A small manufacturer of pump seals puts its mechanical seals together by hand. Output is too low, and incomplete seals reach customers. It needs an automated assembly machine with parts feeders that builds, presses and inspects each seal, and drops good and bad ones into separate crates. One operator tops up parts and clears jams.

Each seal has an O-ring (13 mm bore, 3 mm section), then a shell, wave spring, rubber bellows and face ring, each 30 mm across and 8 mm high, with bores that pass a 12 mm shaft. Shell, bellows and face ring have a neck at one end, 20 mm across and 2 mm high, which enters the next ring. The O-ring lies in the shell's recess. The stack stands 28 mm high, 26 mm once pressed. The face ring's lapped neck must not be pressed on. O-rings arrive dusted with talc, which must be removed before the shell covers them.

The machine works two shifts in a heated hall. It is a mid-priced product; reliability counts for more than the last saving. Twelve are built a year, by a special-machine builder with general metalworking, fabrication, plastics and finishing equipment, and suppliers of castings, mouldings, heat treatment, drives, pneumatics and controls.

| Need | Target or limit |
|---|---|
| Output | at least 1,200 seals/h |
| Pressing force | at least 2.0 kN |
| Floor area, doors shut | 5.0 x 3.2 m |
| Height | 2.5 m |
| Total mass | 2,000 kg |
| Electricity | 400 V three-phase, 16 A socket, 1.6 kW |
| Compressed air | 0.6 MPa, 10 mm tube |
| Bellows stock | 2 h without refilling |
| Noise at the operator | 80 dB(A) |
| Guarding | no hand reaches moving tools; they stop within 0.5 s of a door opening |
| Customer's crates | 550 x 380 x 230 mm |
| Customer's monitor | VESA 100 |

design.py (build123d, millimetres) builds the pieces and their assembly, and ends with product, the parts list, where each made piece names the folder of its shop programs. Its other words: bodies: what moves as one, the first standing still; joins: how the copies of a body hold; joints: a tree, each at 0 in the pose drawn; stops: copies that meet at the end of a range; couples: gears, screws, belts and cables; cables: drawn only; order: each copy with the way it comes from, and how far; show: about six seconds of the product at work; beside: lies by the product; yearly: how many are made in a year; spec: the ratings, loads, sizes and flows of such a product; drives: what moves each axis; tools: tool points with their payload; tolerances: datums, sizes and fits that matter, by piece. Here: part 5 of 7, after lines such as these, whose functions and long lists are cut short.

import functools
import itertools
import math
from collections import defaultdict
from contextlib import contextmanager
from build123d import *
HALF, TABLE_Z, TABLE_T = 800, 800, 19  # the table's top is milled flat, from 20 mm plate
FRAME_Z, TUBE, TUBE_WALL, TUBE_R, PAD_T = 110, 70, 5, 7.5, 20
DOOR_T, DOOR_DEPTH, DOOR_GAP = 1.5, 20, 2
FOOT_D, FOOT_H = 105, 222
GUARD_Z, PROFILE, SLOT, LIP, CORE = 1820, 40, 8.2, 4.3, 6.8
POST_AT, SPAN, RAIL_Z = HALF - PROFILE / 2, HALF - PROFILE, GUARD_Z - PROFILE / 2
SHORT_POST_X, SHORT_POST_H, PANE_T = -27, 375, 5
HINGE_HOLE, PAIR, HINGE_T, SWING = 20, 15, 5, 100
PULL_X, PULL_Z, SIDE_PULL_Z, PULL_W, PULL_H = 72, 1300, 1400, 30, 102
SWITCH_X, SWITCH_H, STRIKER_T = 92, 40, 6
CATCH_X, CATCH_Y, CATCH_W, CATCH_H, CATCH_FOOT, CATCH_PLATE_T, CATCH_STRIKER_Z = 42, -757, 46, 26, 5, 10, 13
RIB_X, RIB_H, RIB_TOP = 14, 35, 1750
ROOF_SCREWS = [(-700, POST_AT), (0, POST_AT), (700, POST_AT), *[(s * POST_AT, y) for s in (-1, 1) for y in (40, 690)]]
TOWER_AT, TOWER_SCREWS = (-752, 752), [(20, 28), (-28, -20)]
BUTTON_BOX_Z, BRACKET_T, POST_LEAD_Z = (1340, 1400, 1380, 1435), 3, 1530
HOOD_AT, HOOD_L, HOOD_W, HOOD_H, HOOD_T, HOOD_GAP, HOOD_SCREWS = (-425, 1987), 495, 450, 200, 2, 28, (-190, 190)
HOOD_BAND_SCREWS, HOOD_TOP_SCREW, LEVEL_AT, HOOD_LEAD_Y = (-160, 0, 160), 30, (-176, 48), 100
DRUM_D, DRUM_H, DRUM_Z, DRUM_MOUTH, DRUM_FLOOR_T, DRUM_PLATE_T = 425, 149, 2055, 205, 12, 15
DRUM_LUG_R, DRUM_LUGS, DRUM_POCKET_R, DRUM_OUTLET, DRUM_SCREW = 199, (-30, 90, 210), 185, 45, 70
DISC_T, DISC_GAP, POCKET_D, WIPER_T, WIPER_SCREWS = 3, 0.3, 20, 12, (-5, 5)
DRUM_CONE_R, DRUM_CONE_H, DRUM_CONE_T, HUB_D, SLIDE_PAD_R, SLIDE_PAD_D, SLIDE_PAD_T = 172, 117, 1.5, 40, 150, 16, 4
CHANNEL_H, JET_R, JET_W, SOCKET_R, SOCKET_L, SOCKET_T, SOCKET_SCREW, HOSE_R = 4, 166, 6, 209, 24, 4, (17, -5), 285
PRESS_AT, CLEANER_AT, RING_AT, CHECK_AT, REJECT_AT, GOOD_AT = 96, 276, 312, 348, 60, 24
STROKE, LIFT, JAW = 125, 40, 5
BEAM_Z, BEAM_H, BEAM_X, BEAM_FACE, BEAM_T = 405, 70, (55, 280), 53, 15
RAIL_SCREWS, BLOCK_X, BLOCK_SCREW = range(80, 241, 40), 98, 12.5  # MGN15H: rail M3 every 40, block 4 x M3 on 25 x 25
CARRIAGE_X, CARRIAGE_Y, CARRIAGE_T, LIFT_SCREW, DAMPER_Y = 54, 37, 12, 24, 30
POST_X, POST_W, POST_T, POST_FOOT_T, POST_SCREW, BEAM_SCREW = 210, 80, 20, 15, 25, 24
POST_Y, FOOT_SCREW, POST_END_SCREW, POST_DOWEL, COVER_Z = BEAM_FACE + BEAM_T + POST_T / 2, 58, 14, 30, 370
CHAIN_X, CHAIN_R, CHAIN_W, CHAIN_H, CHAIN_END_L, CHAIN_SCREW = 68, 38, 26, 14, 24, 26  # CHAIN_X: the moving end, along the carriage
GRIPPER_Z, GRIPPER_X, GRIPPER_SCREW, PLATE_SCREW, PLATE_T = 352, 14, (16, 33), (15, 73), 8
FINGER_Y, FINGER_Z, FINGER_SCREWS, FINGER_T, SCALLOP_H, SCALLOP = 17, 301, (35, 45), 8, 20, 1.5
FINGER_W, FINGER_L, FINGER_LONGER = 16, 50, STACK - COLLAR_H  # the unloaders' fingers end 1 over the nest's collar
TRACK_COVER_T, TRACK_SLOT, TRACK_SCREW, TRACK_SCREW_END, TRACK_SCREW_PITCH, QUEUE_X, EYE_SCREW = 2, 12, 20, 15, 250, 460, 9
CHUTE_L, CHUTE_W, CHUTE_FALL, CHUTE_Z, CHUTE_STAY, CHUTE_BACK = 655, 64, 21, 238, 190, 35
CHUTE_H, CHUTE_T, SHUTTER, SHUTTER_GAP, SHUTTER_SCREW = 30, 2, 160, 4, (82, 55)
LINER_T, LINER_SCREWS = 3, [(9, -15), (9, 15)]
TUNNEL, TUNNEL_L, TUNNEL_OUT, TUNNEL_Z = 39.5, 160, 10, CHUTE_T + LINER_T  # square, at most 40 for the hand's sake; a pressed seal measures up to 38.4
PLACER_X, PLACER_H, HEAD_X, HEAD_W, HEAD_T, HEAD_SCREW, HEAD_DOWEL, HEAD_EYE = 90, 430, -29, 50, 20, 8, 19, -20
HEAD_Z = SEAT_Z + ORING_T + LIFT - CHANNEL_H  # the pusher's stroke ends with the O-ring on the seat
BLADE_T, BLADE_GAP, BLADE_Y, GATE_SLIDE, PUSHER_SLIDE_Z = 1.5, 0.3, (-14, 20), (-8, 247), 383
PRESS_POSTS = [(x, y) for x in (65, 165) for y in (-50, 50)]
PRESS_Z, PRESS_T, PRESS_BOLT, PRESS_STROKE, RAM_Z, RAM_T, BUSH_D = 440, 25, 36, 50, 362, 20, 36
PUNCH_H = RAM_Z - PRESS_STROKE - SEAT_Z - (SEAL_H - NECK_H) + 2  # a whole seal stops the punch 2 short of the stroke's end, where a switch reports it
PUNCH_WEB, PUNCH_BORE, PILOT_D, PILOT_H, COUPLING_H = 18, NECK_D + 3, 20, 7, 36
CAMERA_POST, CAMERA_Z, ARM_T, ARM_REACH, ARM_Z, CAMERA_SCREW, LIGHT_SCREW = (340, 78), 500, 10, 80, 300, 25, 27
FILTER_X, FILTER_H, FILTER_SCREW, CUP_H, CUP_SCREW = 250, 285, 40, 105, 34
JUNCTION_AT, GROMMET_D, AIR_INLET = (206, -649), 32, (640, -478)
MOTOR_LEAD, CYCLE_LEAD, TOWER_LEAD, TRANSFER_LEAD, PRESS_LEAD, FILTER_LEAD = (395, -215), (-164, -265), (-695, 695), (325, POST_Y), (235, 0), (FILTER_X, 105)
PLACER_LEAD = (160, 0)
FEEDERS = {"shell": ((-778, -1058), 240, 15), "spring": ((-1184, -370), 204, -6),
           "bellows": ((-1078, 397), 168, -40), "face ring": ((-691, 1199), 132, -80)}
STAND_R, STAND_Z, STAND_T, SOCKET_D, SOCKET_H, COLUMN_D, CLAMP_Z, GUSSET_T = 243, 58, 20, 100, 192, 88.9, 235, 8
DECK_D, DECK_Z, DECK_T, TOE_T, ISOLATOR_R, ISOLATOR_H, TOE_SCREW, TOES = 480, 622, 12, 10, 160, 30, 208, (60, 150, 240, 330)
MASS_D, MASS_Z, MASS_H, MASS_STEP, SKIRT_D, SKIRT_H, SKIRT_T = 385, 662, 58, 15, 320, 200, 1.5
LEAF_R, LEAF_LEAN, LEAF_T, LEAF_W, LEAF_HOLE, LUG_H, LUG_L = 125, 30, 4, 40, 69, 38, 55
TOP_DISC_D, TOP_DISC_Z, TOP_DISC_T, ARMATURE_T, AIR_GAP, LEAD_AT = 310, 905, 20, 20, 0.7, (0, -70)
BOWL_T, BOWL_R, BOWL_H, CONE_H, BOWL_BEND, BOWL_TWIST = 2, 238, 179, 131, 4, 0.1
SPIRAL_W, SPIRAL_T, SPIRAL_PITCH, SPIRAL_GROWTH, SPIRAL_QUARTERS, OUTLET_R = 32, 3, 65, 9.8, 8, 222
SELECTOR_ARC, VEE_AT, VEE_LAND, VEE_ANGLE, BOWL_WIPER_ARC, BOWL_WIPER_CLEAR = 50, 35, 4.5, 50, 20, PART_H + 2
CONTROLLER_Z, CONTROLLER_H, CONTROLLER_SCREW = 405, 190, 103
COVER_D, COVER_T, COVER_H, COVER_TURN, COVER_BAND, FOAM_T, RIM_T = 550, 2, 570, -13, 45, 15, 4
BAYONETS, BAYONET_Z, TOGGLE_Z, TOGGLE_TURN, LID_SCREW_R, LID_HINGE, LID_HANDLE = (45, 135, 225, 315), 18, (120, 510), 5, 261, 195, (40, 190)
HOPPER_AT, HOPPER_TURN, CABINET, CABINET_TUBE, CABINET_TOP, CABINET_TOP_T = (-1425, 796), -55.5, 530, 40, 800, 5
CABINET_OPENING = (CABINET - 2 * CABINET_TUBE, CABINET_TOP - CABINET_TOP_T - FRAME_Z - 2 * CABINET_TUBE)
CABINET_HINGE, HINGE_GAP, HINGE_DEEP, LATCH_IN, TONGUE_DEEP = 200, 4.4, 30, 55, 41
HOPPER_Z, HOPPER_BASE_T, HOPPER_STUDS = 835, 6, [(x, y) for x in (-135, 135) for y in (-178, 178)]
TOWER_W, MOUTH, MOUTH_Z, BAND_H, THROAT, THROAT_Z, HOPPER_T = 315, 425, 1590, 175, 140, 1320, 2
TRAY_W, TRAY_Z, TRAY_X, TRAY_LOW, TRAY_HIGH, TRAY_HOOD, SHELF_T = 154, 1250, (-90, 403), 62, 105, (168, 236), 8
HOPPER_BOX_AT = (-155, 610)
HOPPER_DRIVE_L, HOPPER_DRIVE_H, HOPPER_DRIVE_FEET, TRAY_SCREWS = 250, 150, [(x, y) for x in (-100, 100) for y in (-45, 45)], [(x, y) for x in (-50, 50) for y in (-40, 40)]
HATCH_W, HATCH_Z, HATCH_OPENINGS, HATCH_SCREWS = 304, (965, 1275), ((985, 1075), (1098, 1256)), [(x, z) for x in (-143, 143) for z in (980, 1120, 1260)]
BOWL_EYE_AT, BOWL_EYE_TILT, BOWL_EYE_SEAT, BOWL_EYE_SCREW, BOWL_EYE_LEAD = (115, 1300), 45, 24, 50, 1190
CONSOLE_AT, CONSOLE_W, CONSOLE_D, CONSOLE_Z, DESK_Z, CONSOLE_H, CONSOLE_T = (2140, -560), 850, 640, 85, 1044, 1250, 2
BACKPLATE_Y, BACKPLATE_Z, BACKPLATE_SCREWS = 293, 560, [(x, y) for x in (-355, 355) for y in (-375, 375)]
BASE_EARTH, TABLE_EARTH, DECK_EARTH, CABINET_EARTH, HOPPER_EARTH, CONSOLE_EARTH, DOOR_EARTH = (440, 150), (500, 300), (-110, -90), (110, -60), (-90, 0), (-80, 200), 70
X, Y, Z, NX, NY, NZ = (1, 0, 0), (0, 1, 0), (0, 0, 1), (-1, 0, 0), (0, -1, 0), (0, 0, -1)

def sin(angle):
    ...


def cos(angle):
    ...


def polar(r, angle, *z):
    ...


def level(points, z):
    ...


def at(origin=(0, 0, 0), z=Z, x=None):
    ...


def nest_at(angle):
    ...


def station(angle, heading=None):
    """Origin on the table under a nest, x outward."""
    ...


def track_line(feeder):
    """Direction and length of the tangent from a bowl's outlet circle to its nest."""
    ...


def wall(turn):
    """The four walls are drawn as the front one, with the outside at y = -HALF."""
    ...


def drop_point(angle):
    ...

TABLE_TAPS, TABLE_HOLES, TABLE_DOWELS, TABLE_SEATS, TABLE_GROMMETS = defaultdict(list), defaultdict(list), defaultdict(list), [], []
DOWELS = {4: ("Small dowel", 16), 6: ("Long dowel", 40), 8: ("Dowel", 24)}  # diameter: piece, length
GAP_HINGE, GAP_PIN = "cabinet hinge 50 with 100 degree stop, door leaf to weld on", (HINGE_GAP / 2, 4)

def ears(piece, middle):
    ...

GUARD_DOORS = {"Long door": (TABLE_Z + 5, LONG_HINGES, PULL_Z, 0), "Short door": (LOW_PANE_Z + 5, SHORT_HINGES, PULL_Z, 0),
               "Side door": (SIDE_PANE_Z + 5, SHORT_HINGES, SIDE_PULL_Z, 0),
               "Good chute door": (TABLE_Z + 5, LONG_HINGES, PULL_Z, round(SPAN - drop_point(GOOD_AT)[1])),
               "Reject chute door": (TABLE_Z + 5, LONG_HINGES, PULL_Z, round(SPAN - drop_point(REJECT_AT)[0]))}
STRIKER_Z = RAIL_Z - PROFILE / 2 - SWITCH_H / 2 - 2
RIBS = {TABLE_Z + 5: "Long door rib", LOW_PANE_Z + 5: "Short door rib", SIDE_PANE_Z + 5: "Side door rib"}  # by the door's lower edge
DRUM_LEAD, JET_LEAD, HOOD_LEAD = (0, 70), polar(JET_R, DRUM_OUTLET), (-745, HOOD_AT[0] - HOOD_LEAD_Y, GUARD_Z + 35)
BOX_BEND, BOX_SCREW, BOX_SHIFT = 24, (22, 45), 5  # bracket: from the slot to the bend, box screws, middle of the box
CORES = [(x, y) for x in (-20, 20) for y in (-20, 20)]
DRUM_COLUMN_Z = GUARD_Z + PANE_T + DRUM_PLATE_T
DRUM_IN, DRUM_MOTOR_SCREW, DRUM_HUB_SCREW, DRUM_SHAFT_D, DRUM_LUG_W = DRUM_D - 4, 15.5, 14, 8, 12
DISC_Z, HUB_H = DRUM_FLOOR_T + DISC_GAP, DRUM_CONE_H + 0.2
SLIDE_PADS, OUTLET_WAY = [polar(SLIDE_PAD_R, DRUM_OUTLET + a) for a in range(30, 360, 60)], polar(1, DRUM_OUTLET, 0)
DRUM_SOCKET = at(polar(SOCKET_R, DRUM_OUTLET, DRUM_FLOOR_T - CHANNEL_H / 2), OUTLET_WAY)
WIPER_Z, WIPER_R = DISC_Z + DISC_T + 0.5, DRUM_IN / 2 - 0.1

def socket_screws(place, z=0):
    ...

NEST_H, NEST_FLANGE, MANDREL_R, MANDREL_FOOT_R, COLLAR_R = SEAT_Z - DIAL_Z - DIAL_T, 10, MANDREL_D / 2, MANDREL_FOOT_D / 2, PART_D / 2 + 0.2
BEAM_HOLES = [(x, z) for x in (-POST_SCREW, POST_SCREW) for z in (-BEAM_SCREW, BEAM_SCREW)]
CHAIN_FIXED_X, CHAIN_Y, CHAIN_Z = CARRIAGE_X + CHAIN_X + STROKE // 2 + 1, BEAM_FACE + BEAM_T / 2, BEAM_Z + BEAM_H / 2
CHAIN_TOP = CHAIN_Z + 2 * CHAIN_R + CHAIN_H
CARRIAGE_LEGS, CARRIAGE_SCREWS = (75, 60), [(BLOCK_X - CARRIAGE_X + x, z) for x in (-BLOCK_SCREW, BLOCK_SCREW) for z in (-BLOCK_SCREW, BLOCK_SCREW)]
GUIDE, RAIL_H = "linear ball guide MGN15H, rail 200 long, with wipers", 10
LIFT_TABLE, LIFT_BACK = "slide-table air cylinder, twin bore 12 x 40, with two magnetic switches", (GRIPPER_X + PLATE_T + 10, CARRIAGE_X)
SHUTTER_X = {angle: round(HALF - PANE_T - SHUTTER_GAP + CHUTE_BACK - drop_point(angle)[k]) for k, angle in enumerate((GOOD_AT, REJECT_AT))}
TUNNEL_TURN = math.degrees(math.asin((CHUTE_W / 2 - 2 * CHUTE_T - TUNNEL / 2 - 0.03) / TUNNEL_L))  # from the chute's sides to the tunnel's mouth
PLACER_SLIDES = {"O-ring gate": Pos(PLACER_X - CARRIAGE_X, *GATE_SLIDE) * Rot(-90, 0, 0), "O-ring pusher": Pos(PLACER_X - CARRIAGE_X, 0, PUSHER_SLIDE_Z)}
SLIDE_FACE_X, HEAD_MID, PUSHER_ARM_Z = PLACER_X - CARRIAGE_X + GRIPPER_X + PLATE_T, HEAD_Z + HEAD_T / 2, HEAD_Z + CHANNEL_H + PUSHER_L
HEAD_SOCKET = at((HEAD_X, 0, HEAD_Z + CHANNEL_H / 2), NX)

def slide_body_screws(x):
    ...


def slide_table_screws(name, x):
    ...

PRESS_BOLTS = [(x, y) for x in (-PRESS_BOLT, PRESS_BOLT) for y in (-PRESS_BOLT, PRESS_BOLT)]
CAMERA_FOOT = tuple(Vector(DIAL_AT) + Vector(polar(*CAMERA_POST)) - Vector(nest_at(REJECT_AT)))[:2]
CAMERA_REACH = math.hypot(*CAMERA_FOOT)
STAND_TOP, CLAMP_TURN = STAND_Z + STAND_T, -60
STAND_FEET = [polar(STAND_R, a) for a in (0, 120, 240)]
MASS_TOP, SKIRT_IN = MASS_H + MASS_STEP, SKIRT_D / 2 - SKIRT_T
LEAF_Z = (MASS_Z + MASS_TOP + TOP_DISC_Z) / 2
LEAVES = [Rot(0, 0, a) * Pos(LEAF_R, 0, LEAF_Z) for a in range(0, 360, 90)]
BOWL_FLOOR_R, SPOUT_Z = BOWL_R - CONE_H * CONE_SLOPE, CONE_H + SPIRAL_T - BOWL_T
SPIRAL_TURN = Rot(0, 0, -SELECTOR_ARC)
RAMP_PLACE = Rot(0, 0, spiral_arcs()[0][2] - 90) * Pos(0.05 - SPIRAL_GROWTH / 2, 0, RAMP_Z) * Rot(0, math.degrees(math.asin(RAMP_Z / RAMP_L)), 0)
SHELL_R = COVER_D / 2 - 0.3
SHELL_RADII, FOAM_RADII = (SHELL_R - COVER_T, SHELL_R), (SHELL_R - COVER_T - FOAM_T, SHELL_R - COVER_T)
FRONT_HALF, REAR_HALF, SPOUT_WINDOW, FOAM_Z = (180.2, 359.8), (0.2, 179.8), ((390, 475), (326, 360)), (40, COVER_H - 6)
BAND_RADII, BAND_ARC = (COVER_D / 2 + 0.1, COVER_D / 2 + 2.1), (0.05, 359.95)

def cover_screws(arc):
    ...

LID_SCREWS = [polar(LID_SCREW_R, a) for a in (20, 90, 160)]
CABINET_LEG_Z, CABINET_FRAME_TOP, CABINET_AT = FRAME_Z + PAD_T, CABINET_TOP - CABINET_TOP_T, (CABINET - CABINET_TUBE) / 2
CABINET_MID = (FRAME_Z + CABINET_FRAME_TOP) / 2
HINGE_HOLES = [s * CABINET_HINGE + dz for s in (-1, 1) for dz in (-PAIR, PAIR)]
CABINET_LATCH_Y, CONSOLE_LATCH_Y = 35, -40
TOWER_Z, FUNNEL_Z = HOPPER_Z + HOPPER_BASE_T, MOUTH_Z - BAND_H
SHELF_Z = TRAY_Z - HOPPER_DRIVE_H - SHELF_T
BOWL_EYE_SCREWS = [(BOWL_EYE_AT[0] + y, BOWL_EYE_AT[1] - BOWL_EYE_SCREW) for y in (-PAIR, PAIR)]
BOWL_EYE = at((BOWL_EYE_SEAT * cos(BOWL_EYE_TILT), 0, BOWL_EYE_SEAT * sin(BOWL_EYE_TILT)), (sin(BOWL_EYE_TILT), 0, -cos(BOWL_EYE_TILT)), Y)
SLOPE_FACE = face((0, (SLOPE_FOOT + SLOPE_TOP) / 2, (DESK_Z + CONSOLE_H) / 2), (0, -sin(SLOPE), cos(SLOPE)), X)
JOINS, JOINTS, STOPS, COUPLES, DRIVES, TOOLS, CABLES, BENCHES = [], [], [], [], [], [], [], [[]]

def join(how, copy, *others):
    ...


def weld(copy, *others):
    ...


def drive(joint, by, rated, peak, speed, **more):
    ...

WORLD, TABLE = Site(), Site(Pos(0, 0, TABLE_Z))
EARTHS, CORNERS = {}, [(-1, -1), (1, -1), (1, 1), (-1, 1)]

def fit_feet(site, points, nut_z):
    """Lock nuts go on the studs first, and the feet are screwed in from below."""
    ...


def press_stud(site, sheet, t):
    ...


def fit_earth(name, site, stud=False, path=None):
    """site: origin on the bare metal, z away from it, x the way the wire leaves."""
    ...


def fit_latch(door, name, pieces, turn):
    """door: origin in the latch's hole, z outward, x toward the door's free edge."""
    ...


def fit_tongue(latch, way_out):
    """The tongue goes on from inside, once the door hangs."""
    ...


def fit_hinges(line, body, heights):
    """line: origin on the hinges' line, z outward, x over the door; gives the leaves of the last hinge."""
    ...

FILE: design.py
def build_transfer(name, site, hand, covered=True):
    """hand: 1 with the post at +y, -1 with the beam turned over and the post at -y."""
    slide, lift, jaws = f"{name} slide", f"{name} lift", (f"{name} grip", f"{name} second jaw")
    side = site.sub(Pos(0, 0, BEAM_Z) * Rot(90 - 90 * hand, 0, 0))
    post, beam_face, end = site.sub(Pos(POST_X, hand * POST_Y, 0)), at((0, BEAM_FACE, 0), NY, X), BEAM_X[1] + CARRIAGE_T
    moving, head = side.sub(Pos(STROKE, 0, 0), slide), site.sub(Pos(STROKE, 0, 0), lift)
    finger_piece, tip_z = ("Finger", FINGER_Z) if name in FEEDERS else ("Long finger", FINGER_Z - FINGER_LONGER)
    pins = [(x, 0) for x in (-POST_DOWEL, POST_DOWEL)]
    TABLE_DOWELS[6] += post.flat(pins)
    with site.group(f"{name} transfer", Z, 250):
        upright = post.put("Transfer post", (0, 0, POST_FOOT_T))
        post.dowels(6, level(pins, POST_FOOT_T + 13), upright, NZ)  # through the foot into the table
        post.put("Transfer foot", way=NZ, travel=35)
        post.screws(8, 20, [(x, 0, 8.5) for x in (-POST_END_SCREW, POST_END_SCREW)], NZ)
        side.put("Transfer beam", beam_face * Pos(0, 0, -BEAM_T), NY, 30)
        side.screws(6, 30, [(POST_X + x, POST_Y + POST_T / 2, z) for x, z in BEAM_HOLES], Y)
        _, block = side.unit([("Guide rail", beam_face), ("Guide block", beam_face * Pos(BLOCK_X + STROKE, 0, 0), slide)], NY, 30)
        side.screws(3, 12, [(x, BEAM_FACE - RAIL_H + 4.5, 0) for x in RAIL_SCREWS[:3]], NY)
        side.screws(3, 12, [(x, BEAM_FACE - RAIL_H + 4.5, 0) for x in RAIL_SCREWS[3:]], NY)
        BENCHES[-1][-1]["aside"] = {block: side.way((-STROKE, 0, 0))}  # the block is slid off these two
        moving.put("Carriage", Pos(CARRIAGE_X, CARRIAGE_Y, 0) * Rot(180, 0, 0), NY, 30)
        moving.screws(3, 16, moving.washers(3, [(CARRIAGE_X + x, CARRIAGE_Y - CARRIAGE_T, z) for x, z in CARRIAGE_SCREWS], NY), NY)
        site.put("Chain end", (CHAIN_FIXED_X, hand * CHAIN_Y, CHAIN_Z), Z, 20)
        site.buttons(4, 8, [(CHAIN_FIXED_X, hand * CHAIN_Y, CHAIN_Z + 2)])
        tow = site.sub(Pos(CARRIAGE_X + CHAIN_X + STROKE, 0, 0) * Rot(0, 0, 90 - 90 * hand), slide)
        with tow.group(f"{name} chain bracket", NY, 30):
            tow.put("Chain bracket")
            tow.put("Chain end", at((0, CHAIN_Y, CHAIN_TOP), NZ), NZ, 20)
            tow.buttons(4, 6, [(0, CHAIN_Y, CHAIN_TOP - 2)], NZ)
        tow.buttons(4, 12, [(0, CARRIAGE_Y - CARRIAGE_T - BRACKET_T, BEAM_Z + z) for z in (-CHAIN_SCREW, CHAIN_SCREW)], NY)
        table = head.unit([("Lift body", Pos(0, 0, BEAM_Z), slide), ("Lift table", Pos(0, 0, BEAM_Z))], NX, 30)
        moving.screws(5, 20, [(CARRIAGE_X + CARRIAGE_T, 0, z) for z in (-LIFT_SCREW, LIFT_SCREW)], X)
        head.put("Gripper plate", at((GRIPPER_X, 0, GRIPPER_Z), X, Y), NX, 20)
        head.screws(5, 16, [(GRIPPER_X, s * PLATE_SCREW[0], GRIPPER_Z + PLATE_SCREW[1]) for s in (-1, 1)], NX)
        grip = head.unit([("Gripper body", Pos(0, 0, GRIPPER_Z)), *[("Gripper jaw", Pos(0, 0, GRIPPER_Z) * Rot(0, 0, a), jaw) for a, jaw in zip((0, 180), jaws)]], NX, 40)
        head.screws(5, 35, [(-GRIPPER_X, s * GRIPPER_SCREW[0], GRIPPER_Z + GRIPPER_SCREW[1]) for s in (-1, 1)], NX)
        for turn, jaw in zip((0, 180), jaws):
            tip = head.sub(Rot(0, 0, turn), jaw)
            tip.put(finger_piece, (0, FINGER_Y, tip_z), NZ, 30)
            tip.screws(4, 16, [(0, FINGER_Y + FINGER_T, FINGER_Z + z) for z in FINGER_SCREWS], Y)
        with side.group(f"{name} cylinder", X, 40):
            side.put("Cylinder bracket", at((BEAM_X[1], 0, 0), X, Y))
            cylinder = side.unit([("Slide cylinder", at((end, 0, 0), X)), ("Slide rod", at((end, 0, 0), X), slide)], X, 130)
            side.put("Panel nut", at((BEAM_X[1], 0, 0), NX), NX, 120)
            moving.nuts(8, [(CARRIAGE_X + CARRIAGE_T, 0, 0)], X, -30)
            side.put("Shock absorber", at((end, DAMPER_Y, 0), X), X, 50)
        side.screws(6, 25, [(end, BEAM_FACE + BEAM_T / 2, z) for z in (-BEAM_SCREW, BEAM_SCREW)], X)
        if covered:
            cover = post.sub(Rot(0, 0, 90 - 90 * hand) * Pos(0, POST_T / 2, COVER_Z))
            cover.put("Hose cover", way=Y, travel=20)
            cover.buttons(5, 12, [(x, 1.5, -20) for x in (-POST_SCREW, POST_SCREW)], Y)
    post.bolt_down(8, 30, [(x, 0) for x in (-FOOT_SCREW, FOOT_SCREW)], POST_FOOT_T)
    site.grommet(TRANSFER_LEAD[0], hand * TRANSFER_LEAD[1])
    site.joint(slide, "slide", slide, (STROKE, 0, BEAM_Z), NX, (0, STROKE), [cylinder] * 2)
    head.on(slide).joint(lift, "slide", lift, (LIFT_BACK[0], 0, BEAM_Z), NZ, (0, LIFT), [table] * 2)
    for jaw, copy, way in zip(jaws, grip[1:], (NY, Y)):
        head.joint(jaw, "slide", jaw, (0, 0, GRIPPER_Z), way, (0, JAW), [(grip[0], copy)] * 2)
    COUPLES.append({"follows": jaws[1], "drive": jaws[0], "ratio": 1, "between": [grip[2], grip[1]], "unit": True})
    drive(slide, cylinder, 130, 157, 400)
    drive(lift, table, 85, 113, 250)
    drive(jaws[0], grip[:2], 42, 66, 50)
    TOOLS.append({"on": grip[0], "at": head.point(0, 0, tip_z + 5), "payload_kg": 0.2})
    TRANSFERS[name] = site, hand


TRANSFERS = {}


def build_chute(angle, heading, guard):
    site = TABLE.sub(Pos(*drop_point(angle)) * Rot(0, 0, heading) * Pos(-CHUTE_BACK, 0, 0))
    slope = site.sub(Pos(0, 0, CHUTE_Z) * Rot(0, CHUTE_FALL, 0))
    with site.group(f"chute at {angle}", Z, 60):
        chute = slope.put("Chute")
        slope.clinch_nuts(4, level(LINER_SCREWS, 0), NZ, chute)
        weld(site.put("Chute stay", (CHUTE_STAY, 0, 0), NZ, 20), chute)
        shutter = weld(site.put(guard, Pos(SHUTTER_X[angle], 0, 0) * Rot(0, 0, 180), (cos(CHUTE_FALL), 0, -sin(CHUTE_FALL)), CHUTE_L / 2), chute)
        mouth = slope.sub(Pos(SHUTTER_X[angle] / cos(CHUTE_FALL) + TUNNEL_OUT, 0, TUNNEL_Z))
        lid = weld(mouth.put("Tunnel lid", (0, 0, TUNNEL), NX, TUNNEL_L), shutter)
        cheeks = [Pos(0, s * (TUNNEL + CHUTE_T) / 2, 0.5) * Rot(0, 0, -s * TUNNEL_TURN) for s in (-1, 1)]
        for cheek in mouth.put_all("Tunnel cheek", cheeks, NX, TUNNEL_L):
            weld(cheek, lid, chute)
        slope.put("Chute liner", (0, 0, CHUTE_T), NX, CHUTE_L)
        slope.buttons(4, 8, level(LINER_SCREWS, CHUTE_T + LINER_T))
    site.bolt_down(6, 16, [(x, s * y) for x, y in ((CHUTE_STAY + 28, 45), (SHUTTER_X[angle] - SHUTTER_SCREW[0], SHUTTER_SCREW[1])) for s in (-1, 1)], 2)


def build_press():
    site = WORLD.sub(station(PRESS_AT))
    ram, top = site.on("press"), PRESS_Z + PRESS_T
    site.put_all("Press post", level(PRESS_POSTS, 0))
    TABLE_SEATS.extend(site.flat(PRESS_POSTS))
    site.bolt_up(10, 35, PRESS_POSTS)
    with site.group("press head", Z, 130):
        site.put("Press head", (0, 0, PRESS_Z))
        cylinder = site.unit([("Press cylinder", Pos(0, 0, top)), ("Press rod", Pos(0, 0, top), "press")], Z, 100)
        site.screws(10, 40, level(PRESS_BOLTS, PRESS_Z), NZ)
        ram.put("Rod coupling", (0, 0, RAM_Z + RAM_T), NZ, 20)
        with site.group("ram", NZ, 40):
            plate = ram.put("Ram plate", (0, 0, RAM_Z))
            for bush in ram.put_all("Ram bush", level(PRESS_POSTS[:2], RAM_Z + RAM_T), Z, 40):
                join("press", bush, plate)
        ram.put("Punch", (0, 0, RAM_Z - PUNCH_H), NZ, 25)
        ram.screws(12, 55, [(0, 0, RAM_Z - PUNCH_WEB)], NZ)
    site.screws(10, 40, level(PRESS_POSTS, top))
    site.grommet(*PRESS_LEAD)
    site.joint("press", "slide", "press", (0, 0, RAM_Z), NZ, (0, PRESS_STROKE), [cylinder] * 2)
    drive("press", cylinder, 2350, 2510, 80)


RING_SITE = WORLD.sub(station(RING_AT))
CHECK_SITE = WORLD.sub(station(CHECK_AT) * Pos(MANDREL_R + 2.5, 0, 0))  # the sensor looks past the mandrel at the O-ring's place
CAMERA_SITE = TABLE.sub(Pos(*nest_at(REJECT_AT)) * Rot(0, 0, math.degrees(math.atan2(CAMERA_FOOT[1], CAMERA_FOOT[0]))))


def build_placer():
    site, (gate, pusher) = RING_SITE, PLACER_SLIDES
    middle, back, top, slides = PLACER_X + POST_T / 2, PLACER_X + POST_T, HEAD_Z + HEAD_T, {}
    site.table_dowels(8, [(middle, y) for y in (-POST_DOWEL, POST_DOWEL)])
    with site.group("O-ring placer", Z, 120):
        post = site.put("Placer post")
        site.dowels(4, [(PLACER_X + DOWELS[4][1] / 2, y, HEAD_MID) for y in (-HEAD_DOWEL, HEAD_DOWEL)], post, NX)
        site.put("Placer head", way=NX, travel=20)
        site.screws(6, 30, [(back, y, HEAD_MID) for y in (-HEAD_SCREW, HEAD_SCREW)], X)
        for name, place in PLACER_SLIDES.items():
            slides[name] = site.unit([("Lift body", place), ("Lift table", place, name)], NX, 30)
        site.screws(5, 20, slide_body_screws(PLACER_X + CARRIAGE_T), X)
        site.on(gate).put("Gate blade", way=NX, travel=30)
        site.on(gate).buttons(5, 10, slide_table_screws(gate, SLIDE_FACE_X - BLADE_T), NX)
        with site.group("pusher", Z, 40):
            arm = site.on(pusher).put("Pusher arm", (0, 0, PUSHER_ARM_Z))
            join("press", site.on(pusher).put("Pusher sleeve", (0, 0, HEAD_Z + CHANNEL_H), NZ, 20), arm)
        site.on(pusher).screws(5, 20, slide_table_screws(pusher, SLIDE_FACE_X - CARRIAGE_T), NX)
        site.put("Hose socket", HEAD_SOCKET, NX, 20)
        site.screws(4, 12, socket_screws(HEAD_SOCKET, SOCKET_T), NX)
        site.put("Part sensor", (HEAD_EYE, 0, top), NX, 30)  # the dial waits until it has seen an O-ring go in
        site.screws(4, 20, [(HEAD_EYE, EYE_SCREW, top + 12)])
    site.bolt_up(8, 35, [(middle, y) for y in (-POST_END_SCREW, POST_END_SCREW)])
    site.grommet(*PLACER_LEAD)
    site.joint(gate, "slide", gate, (SLIDE_FACE_X, *GATE_SLIDE), NY, (0, LIFT), [slides[gate]] * 2)
    site.joint(pusher, "slide", pusher, (SLIDE_FACE_X, 0, PUSHER_SLIDE_Z), NZ, (0, LIFT), [slides[pusher]] * 2, after={gate: LIFT})
    for name, slide in slides.items():
        drive(name, slide, 85, 113, 250)

def build_checks():
    site = CHECK_SITE
    bar = site.pillar("Sensor pillar", (ARM_REACH, 0))
    site.put("Sensor arm", (0, 0, ARM_Z))
    site.screws(8, 25, [(ARM_REACH, 0, ARM_Z + ARM_T)])
    site.pin_on(bar, (ARM_REACH, 0), ARM_Z)
    site.put("Nest sensor", (0, 0, ARM_Z + ARM_T), Z, 30)
    site, top = CAMERA_SITE, CAMERA_Z + ARM_T
    bar = site.pillar("Camera pillar", (CAMERA_REACH, 0))
    with site.group("camera", Z, 60):
        site.put("Camera arm", (0, 0, CAMERA_Z))
        site.put("Ring light", (0, 0, CAMERA_Z), NZ, 20)
        site.screws(4, 16, [(x, 0, CAMERA_Z - 8) for x in (-LIGHT_SCREW, LIGHT_SCREW)], NZ)
        site.put("Camera", (0, 0, top), Z, 20)
        site.screws(4, 12, [(0, y, top + 5) for y in (-CAMERA_SCREW, CAMERA_SCREW)])
    site.screws(8, 25, [(CAMERA_REACH, 0, top)])
    site.pin_on(bar, (CAMERA_REACH, 0), CAMERA_Z)
    site = WORLD.sub(station(CLEANER_AT))
    site.put("Dust extractor", (FILTER_X, 0, 0))
    site.bolt_up(8, 30, [(FILTER_X, y) for y in (-FILTER_SCREW, FILTER_SCREW)])
    with site.group("suction cup", Z, 40):
        site.put("Cup arm", (0, 0, FILTER_H))
        site.put("Suction cup", (0, 0, FILTER_H + ARM_T))
        site.screws(4, 20, [(0, y, FILTER_H) for y in (-CUP_SCREW, CUP_SCREW)], NZ)
    site.screws(6, 20, [(FILTER_X - 42, y, FILTER_H + ARM_T) for y in (-25, 25)])
    site.grommet(*FILTER_LEAD)
    box = TABLE.sub(Pos(*JUNCTION_AT))
    box.put("Table junction box")
    box.bolt_down(5, 16, ears("Table junction box", (0, 0)), 4)


# wall, hand, door, how far it opens; the hopper's tray stops the left rear door
DOORS = {"front left door": (0, -1, "Short door", SWING), "front right door": (0, 1, "Long door", SWING),
         "right front door": (90, -1, "Long door", SWING), "right rear door": (90, 1, "Good chute door", SWING),
         "rear right door": (180, -1, "Reject chute door", SWING), "rear left door": (180, 1, "Short door", SWING),
         "left rear door": (270, -1, "Side door", 51), "left front door": (270, 1, "Side door", SWING)}


def build_rails():
    """Slot nuts slide into the rails first; the end screws' heads then slide down the posts' slots."""
    nuts = {}

    def rail(site, key, piece, y):
        site.put(piece, at((-SPAN, y, RAIL_Z), X, Y), NY, 30)
        nuts[key] = site.step(X, 2 * SPAN)
        site.buttons(8, 20, [(SPAN + LIP, y, RAIL_Z)], X)
        site.buttons(8, 20, [(-SPAN - LIP, y, RAIL_Z)], NX)

    for turn in (0, 180):
        side = WORLD.sub(wall(turn))
        with side.group(f"rail {turn}", Z, 60):
            rail(side, turn, "Guard rail", -POST_AT)
    with WORLD.group("roof frame", Z, 60):
        rail(WORLD, "crossbar", "Guard rail", 0)
        for turn in (90, 270):
            side = WORLD.sub(wall(turn))
            with side.group(f"rail {turn}", X, SPAN + 30):
                rail(side, turn, "Side guard rail", -POST_AT)
    return nuts


def build_guard_doors(post_nuts, rail_nuts):
    for name, (turn, hand, piece, swing) in DOORS.items():
        side, (bottom, hinges, pull, _) = WORLD.sub(wall(turn)), GUARD_DOORS[piece]
        x, under = hand * SWITCH_X, RAIL_Z - PROFILE / 2
        side.add(rail_nuts[turn], "Double slot nut", at((x, -POST_AT, under), NZ, Y))
        switch = side.put("Door switch", (x, -POST_AT, under), NZ, 30)
        side.screws(5, 50, [(x + dx, -POST_AT, under - SWITCH_H) for dx in (-PAIR, PAIR)], NZ)
        sill, screws = bottom - 5, [(hand * CATCH_X + dx, CATCH_Y) for dx in (-PAIR, PAIR)]
        side.put("Door catch", (hand * CATCH_X, CATCH_Y, sill), Z, 30)
        side.screws(5, 12, level(screws, sill + CATCH_FOOT), path=[(0, 0, 2 * CATCH_H)])
        if turn == 90:
            TABLE_TAPS[5] += side.flat(screws)
        line = side.sub(at((hand * SPAN, -HALF, TABLE_Z), NY, (-hand, 0, 0)))
        door, up = line.on(name), lambda z: -hand * (z - TABLE_Z)
        holes = [up(z + dz) for z in hinges for dz in (-PAIR, PAIR)]
        for z in hinges:
            line.add(post_nuts, "Double slot nut", Pos(-HINGE_HOLE, up(z), 0))
        with line.group(name, Z, 200):
            pane = door.put(piece, Pos(0, 0, -PANE_T) if hand < 0 else Rot(180, 0, 0))
            leaves = fit_hinges(line, name, [up(z) for z in hinges])
            door.buttons(5, 10, [(HINGE_HOLE, y, -PANE_T) for y in holes], NZ)
            join("snap", door.put("Door pull", (SPAN - PULL_X, up(pull), 0), Z, 30), pane)
            striker = door.put("Switch striker", at((SPAN - SWITCH_X, up(STRIKER_Z), -PANE_T), NZ), NZ, 20)
            foot = up(bottom + CATCH_STRIKER_Z)
            door.put("Catch striker", at((SPAN - CATCH_X, foot, -PANE_T), NZ), NZ, 20)
            door.buttons(5, 10, [(SPAN - x + dx, y, 0) for x, y in ((SWITCH_X, up(STRIKER_Z)), (CATCH_X, foot)) for dx in (-PAIR, PAIR)])
            join("glue", door.put(RIBS[bottom], at((SPAN - RIB_X - hand * PANE_T / 2, 0, -PANE_T), (hand, 0, 0), (0, -hand, 0)), NZ, 20), pane)
        line.buttons(5, 16, [(-HINGE_HOLE, y, HINGE_T) for y in holes])
        line.joint(name, "hinge", name, (0, 0, HINGE_T), NY, (0, swing), [(striker, switch), (pane, leaves[0])][:2 if swing == SWING else 1])
    for turn, z, corner_post in zip((0, 90, 180, 270), BUTTON_BOX_Z, (f"Corner post-{k}" for k in (2, 4, 3, 1))):
        post = WORLD.sub(wall(turn) * Pos(POST_AT, -HALF, z))
        post.add(post_nuts, "Double slot nut", at((0, 0, 0), NY))
        box = post.sub(at((BOX_BEND, -BRACKET_T, 0), polar(1, -45, 0), polar(1, 45, 0)) * Pos(BOX_SHIFT, 0, 0))
        screws = [(BOX_SCREW[0] - BOX_SHIFT, s * BOX_SCREW[1]) for s in (-1, 1)]
        with post.group(f"button box bracket {turn}", NY, 20):
            box.clinch_nuts(4, level(screws, -BRACKET_T), NZ, post.put("Button box bracket"))
        join("press", post.put("Cable sleeve", at((0, 0, POST_LEAD_Z - z), NY), NY, 45), corner_post)
        post.buttons(5, 12, [(0, -BRACKET_T, dz) for dz in (-PAIR, PAIR)], NY)
        box.unit([("Button box", Location()), ("Box start button", Pos(-4, 24, 55)), ("Box stop button", Pos(-4, -22, 55))], Z, 30)
        box.screws(4, 45, level(screws, 55 - 16))


HOOD = WORLD.sub(at((-HALF - HOOD_GAP - HOOD_L / 2, *HOOD_AT), NZ, X))
DRUM = WORLD.sub(Pos(0, 0, DRUM_Z))


def build_roof(rail_nuts):
    top = GUARD_Z + PANE_T

    def roof_nut(x, y):
        turn = {(1, 0): 90, (-1, 0): 270, (0, 1): 180, (0, -1): 0}[round(x / POST_AT) * (abs(x) > SPAN), round(y / POST_AT) * (abs(y) > SPAN)]
        WORLD.add(rail_nuts[turn], "Slot nut", Pos(x, y, GUARD_Z) * Rot(0, 0, turn + 90))

    for turn, piece in ((180, "Front roof pane"), (0, "Rear roof pane")):
        half = WORLD.sub(wall(turn))
        half.put(piece, (0, 0, GUARD_Z), Z, 20)
        half.buttons(5, 16, level(ROOF_SCREWS, top))
        for x, y in half.flat(ROOF_SCREWS):
            roof_nut(x, y)
    join("press", WORLD.put("Grommet", polar(HOSE_R, DRUM_OUTLET, top), Z, 20), "Rear roof pane-1")  # guards the O-ring hose
    tower = WORLD.sub(Pos(*TOWER_AT, top))
    tower.unit([("Tower light foot", Location()), *[(piece, Pos(0, 0, 130 + 42 * k)) for k, piece in enumerate(("Green lens", "Amber lens", "Red lens", "Tower light cap"))]])
    tower.buttons(5, 20, level(TOWER_SCREWS, 5))
    for x, y in tower.flat(TOWER_SCREWS):
        roof_nut(x, y)
    rotor = DRUM.on("drum disc")
    with DRUM.group("drum", Z, 60):
        floor = DRUM.put("Drum floor")
        shell = weld(DRUM.put("Drum shell", Rot(0, 0, 90), Z, 30), floor)
        for lug in DRUM.put_all("Drum lug", [Rot(0, 0, a) * Pos(DRUM_LUG_R, 0, DRUM_H - 6) for a in DRUM_LUGS], Z, 20):
            weld(lug, shell)
        motor = DRUM.unit([("Drum motor", Location()), ("Drum motor shaft", Location(), "drum disc")], NZ, 50)
        DRUM.screws(3, 12, [(x, 0, DRUM_FLOOR_T - 4) for x in (-DRUM_MOTOR_SCREW, DRUM_MOTOR_SCREW)])
        for pad in DRUM.put_all("Slide pad", level(SLIDE_PADS, DISC_Z - SLIDE_PAD_T), Z, DRUM_H):
            join("press", pad, floor)
        DRUM.put("Air jet", (*JET_LEAD, 0), NZ, 20)
        DRUM.put("Hose socket", DRUM_SOCKET, OUTLET_WAY, 20)
        DRUM.screws(4, 12, socket_screws(DRUM_SOCKET, SOCKET_T), OUTLET_WAY)
        DRUM.put("Drum column", (0, 0, DRUM_COLUMN_Z - DRUM_Z), NZ, 130)
        DRUM.screws(8, 20, level(CORES, DRUM_FLOOR_T - 8.5))
        DRUM.put("Drum foot", (0, 0, top - DRUM_Z), NZ, 20)
        DRUM.screws(8, 20, level(CORES, top + 9 - DRUM_Z), NZ)
        with DRUM.group("pocket disc", Z, DRUM_H):
            rotor.put("Pocket disc", (0, 0, DISC_Z))
            rotor.put("Disc hub", (0, 0, DISC_Z + DISC_T))
            rotor.screws(4, 16, [(x, 0, DISC_Z) for x in (-DRUM_HUB_SCREW, DRUM_HUB_SCREW)], NZ, "Countersunk screw")
        rotor.screws(4, 16, [(0, HUB_D / 2 - 0.5, DISC_Z + DISC_T + 8)], Y, "Set screw", [(0, 20, 0), (0, 0, DRUM_H)])
        rotor.put("Drum cone", at((0, 0, DISC_Z + DISC_T + HUB_H), NZ), Z, DRUM_H)
        rotor.buttons(6, 12, [(0, 0, DISC_Z + DISC_T + HUB_H + DRUM_CONE_T)])
        DRUM.put("Outlet wiper", Rot(0, 0, DRUM_OUTLET) * Pos(0, 0, WIPER_Z), Z, DRUM_H)
        for a in (DRUM_OUTLET + turn for turn in WIPER_SCREWS):
            DRUM.buttons(4, 10, [polar(DRUM_D / 2, a, WIPER_Z + WIPER_T / 2)], polar(1, a, 0))
        DRUM.put("Drum lid", (0, 0, DRUM_H))
        DRUM.buttons(5, 10, [polar(DRUM_LUG_R, a, DRUM_H + 5) for a in DRUM_LUGS])
    WORLD.screws(5, 30, [(x, 0, DRUM_COLUMN_Z) for x in (-DRUM_SCREW, DRUM_SCREW)])
    for x in (-DRUM_SCREW, DRUM_SCREW):
        WORLD.add(rail_nuts["crossbar"], "Slot nut", Pos(x, 0, GUARD_Z) * Rot(0, 0, 90))
    DRUM.joint("drum disc", "hinge", "drum disc", (0, 0, 0), Z)
    drive("drum disc", motor, 3, 4.5, 60)  # 5 kg of O-rings take 0.9 N m on the pads, and as much again on wall and wiper
    with HOOD.group("hood", NX, 40):
        hood = HOOD.put("Hood")
        bands = [HOOD.sub(at(Vector(out) * half + Vector(0, 0, HOOD_H - 12), out)) for out, half in ((Y, HOOD_W / 2), (NX, HOOD_L / 2))]
        for band in bands:
            band.clinch_nuts(4, [(x, 0, -HOOD_T) for x in HOOD_BAND_SCREWS], NZ, hood)
        for corner in HOOD.put_all("Hood corner", [Pos(x * (HOOD_L / 2 - HOOD_T), y * (HOOD_W / 2 - HOOD_T)) * Rot(0, 0, 90 * k) for k, (x, y) in enumerate(CORNERS)], Z, HOOD_H):
            weld(corner, hood)
        join("press", HOOD.put("Grommet", at((HOOD_L / 2, HOOD_LEAD_Y, HOOD_AT[1] - HOOD_LEAD[2]), X), X, 20), hood)
        for band in bands:
            band.put("Hood band", travel=10)
            band.buttons(4, 6, [(x, 0, HOOD_T) for x in HOOD_BAND_SCREWS])
        HOOD.put_all("Hood bracket", [((HOOD_L + HOOD_GAP) / 2, y, 0) for y in HOOD_SCREWS], X, 20)
        HOOD.buttons(5, 12, [(HOOD_L / 2 - HOOD_T, y, HOOD_TOP_SCREW) for y in HOOD_SCREWS], NX)
        HOOD.put("Level sensor", at((*LEVEL_AT, HOOD_T), Z, Y), Z, HOOD_H)  # sees the bowl's floor through the hole in the lid, and calls for springs
        HOOD.buttons(4, 10, [(LEVEL_AT[0], LEVEL_AT[1] + y, 0) for y in (-PAIR, PAIR)], NZ)
    WORLD.buttons(5, 40, [(-HALF - HOOD_GAP - HOOD_T, HOOD_AT[0] + y, RAIL_Z) for y in HOOD_SCREWS], NX)
    for y in HOOD_SCREWS:
        WORLD.add(rail_nuts[270], "Slot nut", at((-HALF, HOOD_AT[0] + y, RAIL_Z), NX, Z))


def feeder_site(feeder):
    return WORLD.sub(Pos(*FEEDERS[feeder][0]) * Rot(0, 0, track_line(feeder)[0]))


COVER = WORLD.sub(Pos(*FEEDERS["spring"][0], DECK_Z) * Rot(0, 0, COVER_TURN))
CONTROLLER_PLACE = at((0, -COLUMN_D / 2, CONTROLLER_Z), NY)


def build_stand(feeder, site):
    stand = WORLD.sub(Pos(*FEEDERS[feeder][0]) * Rot(0, 0, FEEDERS[feeder][2]))
    plate = stand.put("Stand plate", (0, 0, STAND_Z))
    socket = weld(stand.put("Stand socket", (0, 0, STAND_TOP)), plate)
    for gusset in stand.put_all("Stand gusset", [Rot(0, 0, a) * at((SOCKET_D / 2, GUSSET_T / 2, STAND_TOP), NY, X) for a in (0, 120, 240)], Z, 200):
        weld(gusset, plate, socket)
    outward = polar(1, CLAMP_TURN, 0)
    weld(stand.put("Clamp boss", at(polar(SOCKET_D / 2, CLAMP_TURN, CLAMP_Z), outward), outward, 20), socket)
    stand.put_all("Levelling foot", level(STAND_FEET, 0), NZ, FOOT_H - STAND_Z + 5)
    stand.nuts(16, level(STAND_FEET, STAND_TOP), Z, FOOT_H - STAND_TOP + 5)
    with site.group(f"{feeder} column", Z, SOCKET_H + 10):
        column = site.put("Stand column", (0, 0, STAND_TOP))
        weld(site.put("Controller plate", CONTROLLER_PLACE, NY, 20), column)
        deck = weld(site.put("Cover deck" if feeder == "spring" else "Feeder deck", (0, 0, DECK_Z - DECK_T)), column)
        if feeder == "spring":
            weld(COVER.put("Cover band", (0, 0, -DECK_T)), deck)
    stand.screws(12, 25, [polar(COLUMN_D / 2 + 25, CLAMP_TURN, CLAMP_Z)], outward)
    fit_earth(feeder, site.sub(at((*DECK_EARTH, DECK_Z - DECK_T), NZ, X)))
    box = site.sub(CONTROLLER_PLACE * Pos(0, 0, 5))
    box.unit([("Feeder controller", Location()), ("Controller keypad", Pos(0, 0, 105))], Z, 30)
    box.screws(5, 8, [(x, s * CONTROLLER_SCREW, 3) for x, s in ((-32, -1), (32, 1))])


def build_feeder(feeder):
    site, name = feeder_site(feeder), f"{feeder} bowl"
    bowl, floor = site.on(name), TOP_DISC_Z + TOP_DISC_T + BOWL_T
    lean = at((0, 0, 0), (0, cos(LEAF_LEAN), sin(LEAF_LEAN)), NX)
    with site.group(f"{feeder} feeder", NX, 500):
        build_stand(feeder, site)
        with site.group(f"{feeder} drive", Z, 40):
            magnet, armature, *_ = site.unit([("Feeder magnet", Pos(0, 0, MASS_Z + MASS_TOP)), ("Armature", Pos(0, 0, TOP_DISC_Z - ARMATURE_T), name), ("Feeder base", Location()),
                                              ("Top disc", Location(), name), ("Feeder skirt", Pos(0, 0, MASS_Z + MASS_H)), *[("Leaf spring", leaf * lean) for leaf in LEAVES]])
            site.put_all("Isolator", [polar(ISOLATOR_R, a, DECK_Z + TOE_T) for a in TOES], NZ, 20)
            site.put_all("Feeder toe", [Rot(0, 0, a) * Pos(ISOLATOR_R, 0, DECK_Z) for a in TOES], NZ, 15)
        site.screws(8, 20, [polar(TOE_SCREW, a, DECK_Z + TOE_T) for a in TOES])
        with site.group(name, Z, 30):
            shell = bowl.put("Bowl", (0, 0, floor))
            ledge = bowl.sub(Pos(0, 0, floor) * SPIRAL_TURN)
            spiral = weld(ledge.put("Bowl spiral", travel=BOWL_H + 10), shell)
            weld(ledge.put("Spiral ramp", RAMP_PLACE, path=[(0, 0, 12), (0, BOWL_R / 2, 0), (0, 0, BOWL_H)]), shell, spiral)
            selector = weld(ledge.put("Bowl selector", (0, 0, CONE_H)), shell, spiral)
            weld(ledge.put("Bowl wiper", (0, 0, CONE_H + SPIRAL_T + BOWL_WIPER_CLEAR)), shell)
            weld(bowl.put("Bowl spout", (0, -OUTLET_R, floor + SPOUT_Z), Z, 60), shell, selector)
        bowl.put("Bowl screw", (0, 0, floor), Z, BOWL_H + 30)
        if feeder == "spring":
            build_sound_cover()
    # The bowl twists 50 times a second on its leaves, and rises 0.13 as it does: a throw of 18 degrees at the outlet, on a slope of 2.7.
    site.joint(name, "hinge", name, (0, 0, LEAF_Z), Z, (-BOWL_TWIST, BOWL_TWIST))
    drive(name, (magnet, armature), 60, 120, 40)


def build_sound_cover():
    top = COVER_H + RIM_T
    for piece, turn, arc in (("Front", 180, FRONT_HALF), ("Rear", 0, REAR_HALF)):
        with COVER.group(f"{piece.lower()} cover half", path=[(0, 0, COVER_BAND - DECK_T + 2), (0, 300 * cos(turn), 0)]):
            half = COVER.put(f"{piece} cover half")
            for a, z in cover_screws(arc):
                COVER.clinch_nuts(4, [polar(SHELL_RADII[0] - 0.02, a, z)], polar(-1, a, 0), half)
            weld(COVER.put("Cover rim", Pos(0, 0, COVER_H) * Rot(0, 0, turn), Z, 20), half)
            join("glue", COVER.put(f"{piece} cover foam", way=(0, -cos(turn), 0), travel=SHELL_R), half)
    for a in BAYONETS:
        COVER.buttons(4, 8, [polar(BAND_RADII[1], a, BAYONET_Z)], polar(1, a, 0))
    for turn in (0, 180):
        seam = COVER.sub(Rot(0, 0, turn))
        seam.put_all("Toggle latch", [(0, 0, z) for z in TOGGLE_Z], X, 20)
        for a in (-TOGGLE_TURN, TOGGLE_TURN):
            seam.buttons(4, 8, [polar(SHELL_R + 3, a, z) for z in TOGGLE_Z], polar(1, a, 0))
    line, lid = COVER.sub(Pos(0, 0, top + PANE_T) * Rot(0, 0, 90)), COVER.on("cover lid")
    holes = [s * LID_HINGE + x for s in (-1, 1) for x in (-PAIR, PAIR)]
    with COVER.group("lids", Z, 30):
        COVER.put("Fixed lid", Pos(0, 0, top) * Rot(0, 0, 180))
        leaves = fit_hinges(line, "cover lid", (-LID_HINGE, LID_HINGE))
        line.buttons(5, 16, [(-HINGE_HOLE, y, HINGE_T) for y in holes])
        line.nuts(5, [(-HINGE_HOLE, y, -PANE_T) for y in holes], NZ, 15)
        pane = lid.put("Hinged lid", (0, 0, top), NZ, 20)
        line.on("cover lid").buttons(5, 10, [(HINGE_HOLE, y, -PANE_T) for y in holes], NZ)
        lid.put("Lid handle", (0, LID_HANDLE[1], top + PANE_T), Z, 20)
        lid.buttons(5, 12, [(s * LID_HANDLE[0], LID_HANDLE[1], top) for s in (-1, 1)], NZ)
    COVER.buttons(4, 10, [(-x, -y, top + PANE_T) for x, y in LID_SCREWS])
    line.joint("cover lid", "hinge", "cover lid", (0, 0, HINGE_T), NY, (0, SWING), [(pane, "Cover rim-2"), (pane, leaves[0])], holds_by="hand")


def fit_cabinet_door(line, name, piece, opening, latch, stop, stile, way_out, extras=None):
    """line: origin on the hinge stile's face at the opening's mid-height, z outward, x over the door."""
    door = line.on(name)
    with line.group(name, Z, 80):
        leaf = door.put(piece, at(((opening[0] + HINGE_GAP - 4) / 2, 0, 0), NZ, X))
        earth = press_stud(door.sub(at((DOOR_EARTH, 0, -DOOR_T), NZ, Y)), leaf, DOOR_T)
        for y in (-CABINET_HINGE, CABINET_HINGE):
            leaves = line.unit([("Cabinet hinge fixed leaf", Pos(0, y, 0)), ("Cabinet hinge moving leaf", Pos(0, y, 0), name)], NX, 20)
            weld(leaves[1], leaf)
        fit_earth(name, earth, stud=True)
        spindle = fit_latch(door.sub(Pos(opening[0] - LATCH_IN, -latch[0], 0)), name, *latch[1:])
        if extras:
            extras(door)
    line.buttons(4, 6, [(2, y, -HINGE_DEEP) for y in HINGE_HOLES], X, [(100, 0, 0), (0, 0, -40), way_out])
    after = fit_tongue(spindle, [(0, 0, -20), (-100, 0, 0), way_out])
    line.joint(name, "hinge", name, (GAP_PIN[0], 0, GAP_PIN[1]), NY, (0, SWING), [(leaf, stop), (leaves[1], stile)], **after)


HOPPER, CONSOLE = WORLD.sub(Pos(*HOPPER_AT) * Rot(0, 0, HOPPER_TURN)), WORLD.sub(Pos(*CONSOLE_AT))
BOWL_EYE_SITE = HOPPER.sub(Pos(TOWER_W / 2, *BOWL_EYE_AT))


def build_hopper():
    site, reach = HOPPER, CABINET_OPENING[0] / 2
    with site.group("hopper unit", NX, 600):
        top = site.put("Cabinet top", (0, 0, CABINET_FRAME_TOP))
        legs = [weld(site.put("Cabinet hinge leg" if k == 1 else "Cabinet leg", (x * CABINET_AT, y * CABINET_AT, CABINET_LEG_Z), NZ, 30), top) for k, (x, y) in enumerate(CORNERS)]
        for k in range(4):
            side = site.sub(wall(90 * k))
            rails = side.put_all("Cabinet rail", [at((-reach, -CABINET_AT, z), X, Y) for z in (FRAME_Z + CABINET_TUBE / 2, CABINET_FRAME_TOP - CABINET_TUBE / 2)], NY, 50)
            for rail in rails:
                weld(rail, legs[k], legs[(k + 1) % 4])
            if k:
                weld(side.put("Cabinet panel", at((0, 6 - CABINET / 2, CABINET_MID), NY), NY, 20), *rails)
        for leg, pad in zip(legs, site.put_all("Cabinet pad", [(x * CABINET_AT, y * CABINET_AT, FRAME_Z) for x, y in CORNERS], NZ, 20)):
            weld(pad, leg)
        stop = weld(site.put("Door stop", (8 - reach, DOOR_DEPTH + 8.05 - CABINET / 2, CABINET_MID + 60), NY, 50), legs[0])
        fit_feet(site, [(x * CABINET_AT, y * CABINET_AT) for x, y in CORNERS], FRAME_Z)

        def controller(door):
            box = door.sub(Pos(reach - HOPPER_BOX_AT[0], CABINET_MID - HOPPER_BOX_AT[1], 0) * Rot(0, 0, 180))
            box.put("Hopper controller", travel=20)
            box.buttons(4, 8, [(x, 0, -DOOR_T) for x in (-30, 30)], NZ)

        fit_cabinet_door(site.sub(at((reach, -CABINET / 2, CABINET_MID), NY, NX)), "hopper door", "Cabinet door", CABINET_OPENING, (CABINET_LATCH_Y, ("Lock housing", "Lock knob"), 0), stop, legs[1], (0, CABINET_TOP, 0), controller)
        join("press", site.put("Grommet", (0, 0, CABINET_TOP), Z, 20), top)
        site.put_all("Hopper mount", level(HOPPER_STUDS, CABINET_TOP), Z, 20)
        site.nuts(8, level(HOPPER_STUDS, CABINET_FRAME_TOP), NZ, CABINET_TOP, kind="Lock nut")
        fit_earth("cabinet", site.sub(at((*CABINET_EARTH, CABINET_FRAME_TOP), NZ, NX)), path=[(0, 0, CABINET_TOP)])
        with site.group("hopper", Z, 140):
            base = site.put("Hopper base", (0, 0, HOPPER_Z))
            half = TOWER_W / 2
            with site.group("tower back"):
                tower = weld(site.put("Tower back", Pos(0, 0, TOWER_Z) * Rot(0, 0, 180)), base)
                site.clinch_nuts(5, [(x, half - HOPPER_T, z) for x, z in HATCH_SCREWS], NY, tower)
            shelf = weld(site.put("Hopper shelf", (0, 0, SHELF_Z), X, TOWER_W), tower)
            with site.group("tower front", polar(1, -45, 0), 60):
                front = weld(site.put("Tower front", (0, 0, TOWER_Z)), tower, base, shelf)
                site.clinch_nuts(4, [(half - HOPPER_T, y, z) for y, z in BOWL_EYE_SCREWS], NX, front)
            sides = []
            for k in range(4):
                sides.append(weld(site.put("Funnel side", Rot(0, 0, 90 * k) * Pos(0, 0, THROAT_Z), Z, 300), tower if k in (1, 2) else front, *sides[-1:]))
            weld(sides[0], sides[-1])
            # The tower is coated now; what is electric goes in afterwards, through the hatch.
            fit_earth("hopper", site.sub(Pos(*HOPPER_EARTH, TOWER_Z)), path=[(0, 0, 170), (0, TOWER_W, 0)])
            site.put("Hopper vibrator", (0, 0, SHELF_Z + SHELF_T), path=[(0, 0, 1), (0, TOWER_W, 0)])
            site.screws(8, 25, level(HOPPER_DRIVE_FEET, SHELF_Z), NZ, path=[(0, 0, -50), (0, TOWER_W, 0)])
            with site.group("hopper tray", X, 300):
                trough = site.put("Hopper tray", (0, 0, TRAY_Z))
                weld(site.put("Tray hood", (0, 0, TRAY_Z + TRAY_HIGH)), trough)
                weld(site.put("Tray end", at((TRAY_X[0] - HOPPER_T, 0, TRAY_Z), X, Y), NX, 20), trough)
            site.buttons(6, 16, level(TRAY_SCREWS, TRAY_Z + HOPPER_T))
            join("press", site.put("Mast grommet", at((half, BOWL_EYE_AT[0], BOWL_EYE_LEAD), X), X, 20), front)
            with BOWL_EYE_SITE.group("hopper level sensor", X, 30):
                BOWL_EYE_SITE.put("Level bracket")
                seat = BOWL_EYE_SITE.sub(BOWL_EYE)
                seat.put("Level sensor", (0, 0, BRACKET_T), Z, 20)
                seat.buttons(4, 10, [(x, 0, 0) for x in (-PAIR, PAIR)], NZ)
            site.buttons(4, 8, [(half + BRACKET_T, y, z) for y, z in BOWL_EYE_SCREWS], X)
            site.put("Tower hatch", at((0, half + HOPPER_T, 0), NY), Y, 20)
            site.buttons(5, 8, [(x, half + HOPPER_T, z) for x, z in HATCH_SCREWS], Y)
        for x, y in HOPPER_STUDS:
            site.nuts(8, [(x, y, TOWER_Z)], path=[(0, 0, 130), (0, y, 0)], kind="Lock nut")


RAIL_DEVICES = [("Breakers", -210, 0), ("Contactor", -80, 0), ("Contactor", -25, 0), ("Inverter", 80, 0), ("DC supply", 220, 0),
                ("PLC", -170, 1), ("Safety relay", 10, 1), ("Relay board", 170, 1), ("Terminal strip", -60, 2)]
BACKPLATE, SLOPE_SITE = CONSOLE.sub(at((0, BACKPLATE_Y + 2, BACKPLATE_Z), NY)), CONSOLE.sub(SLOPE_FACE.location)
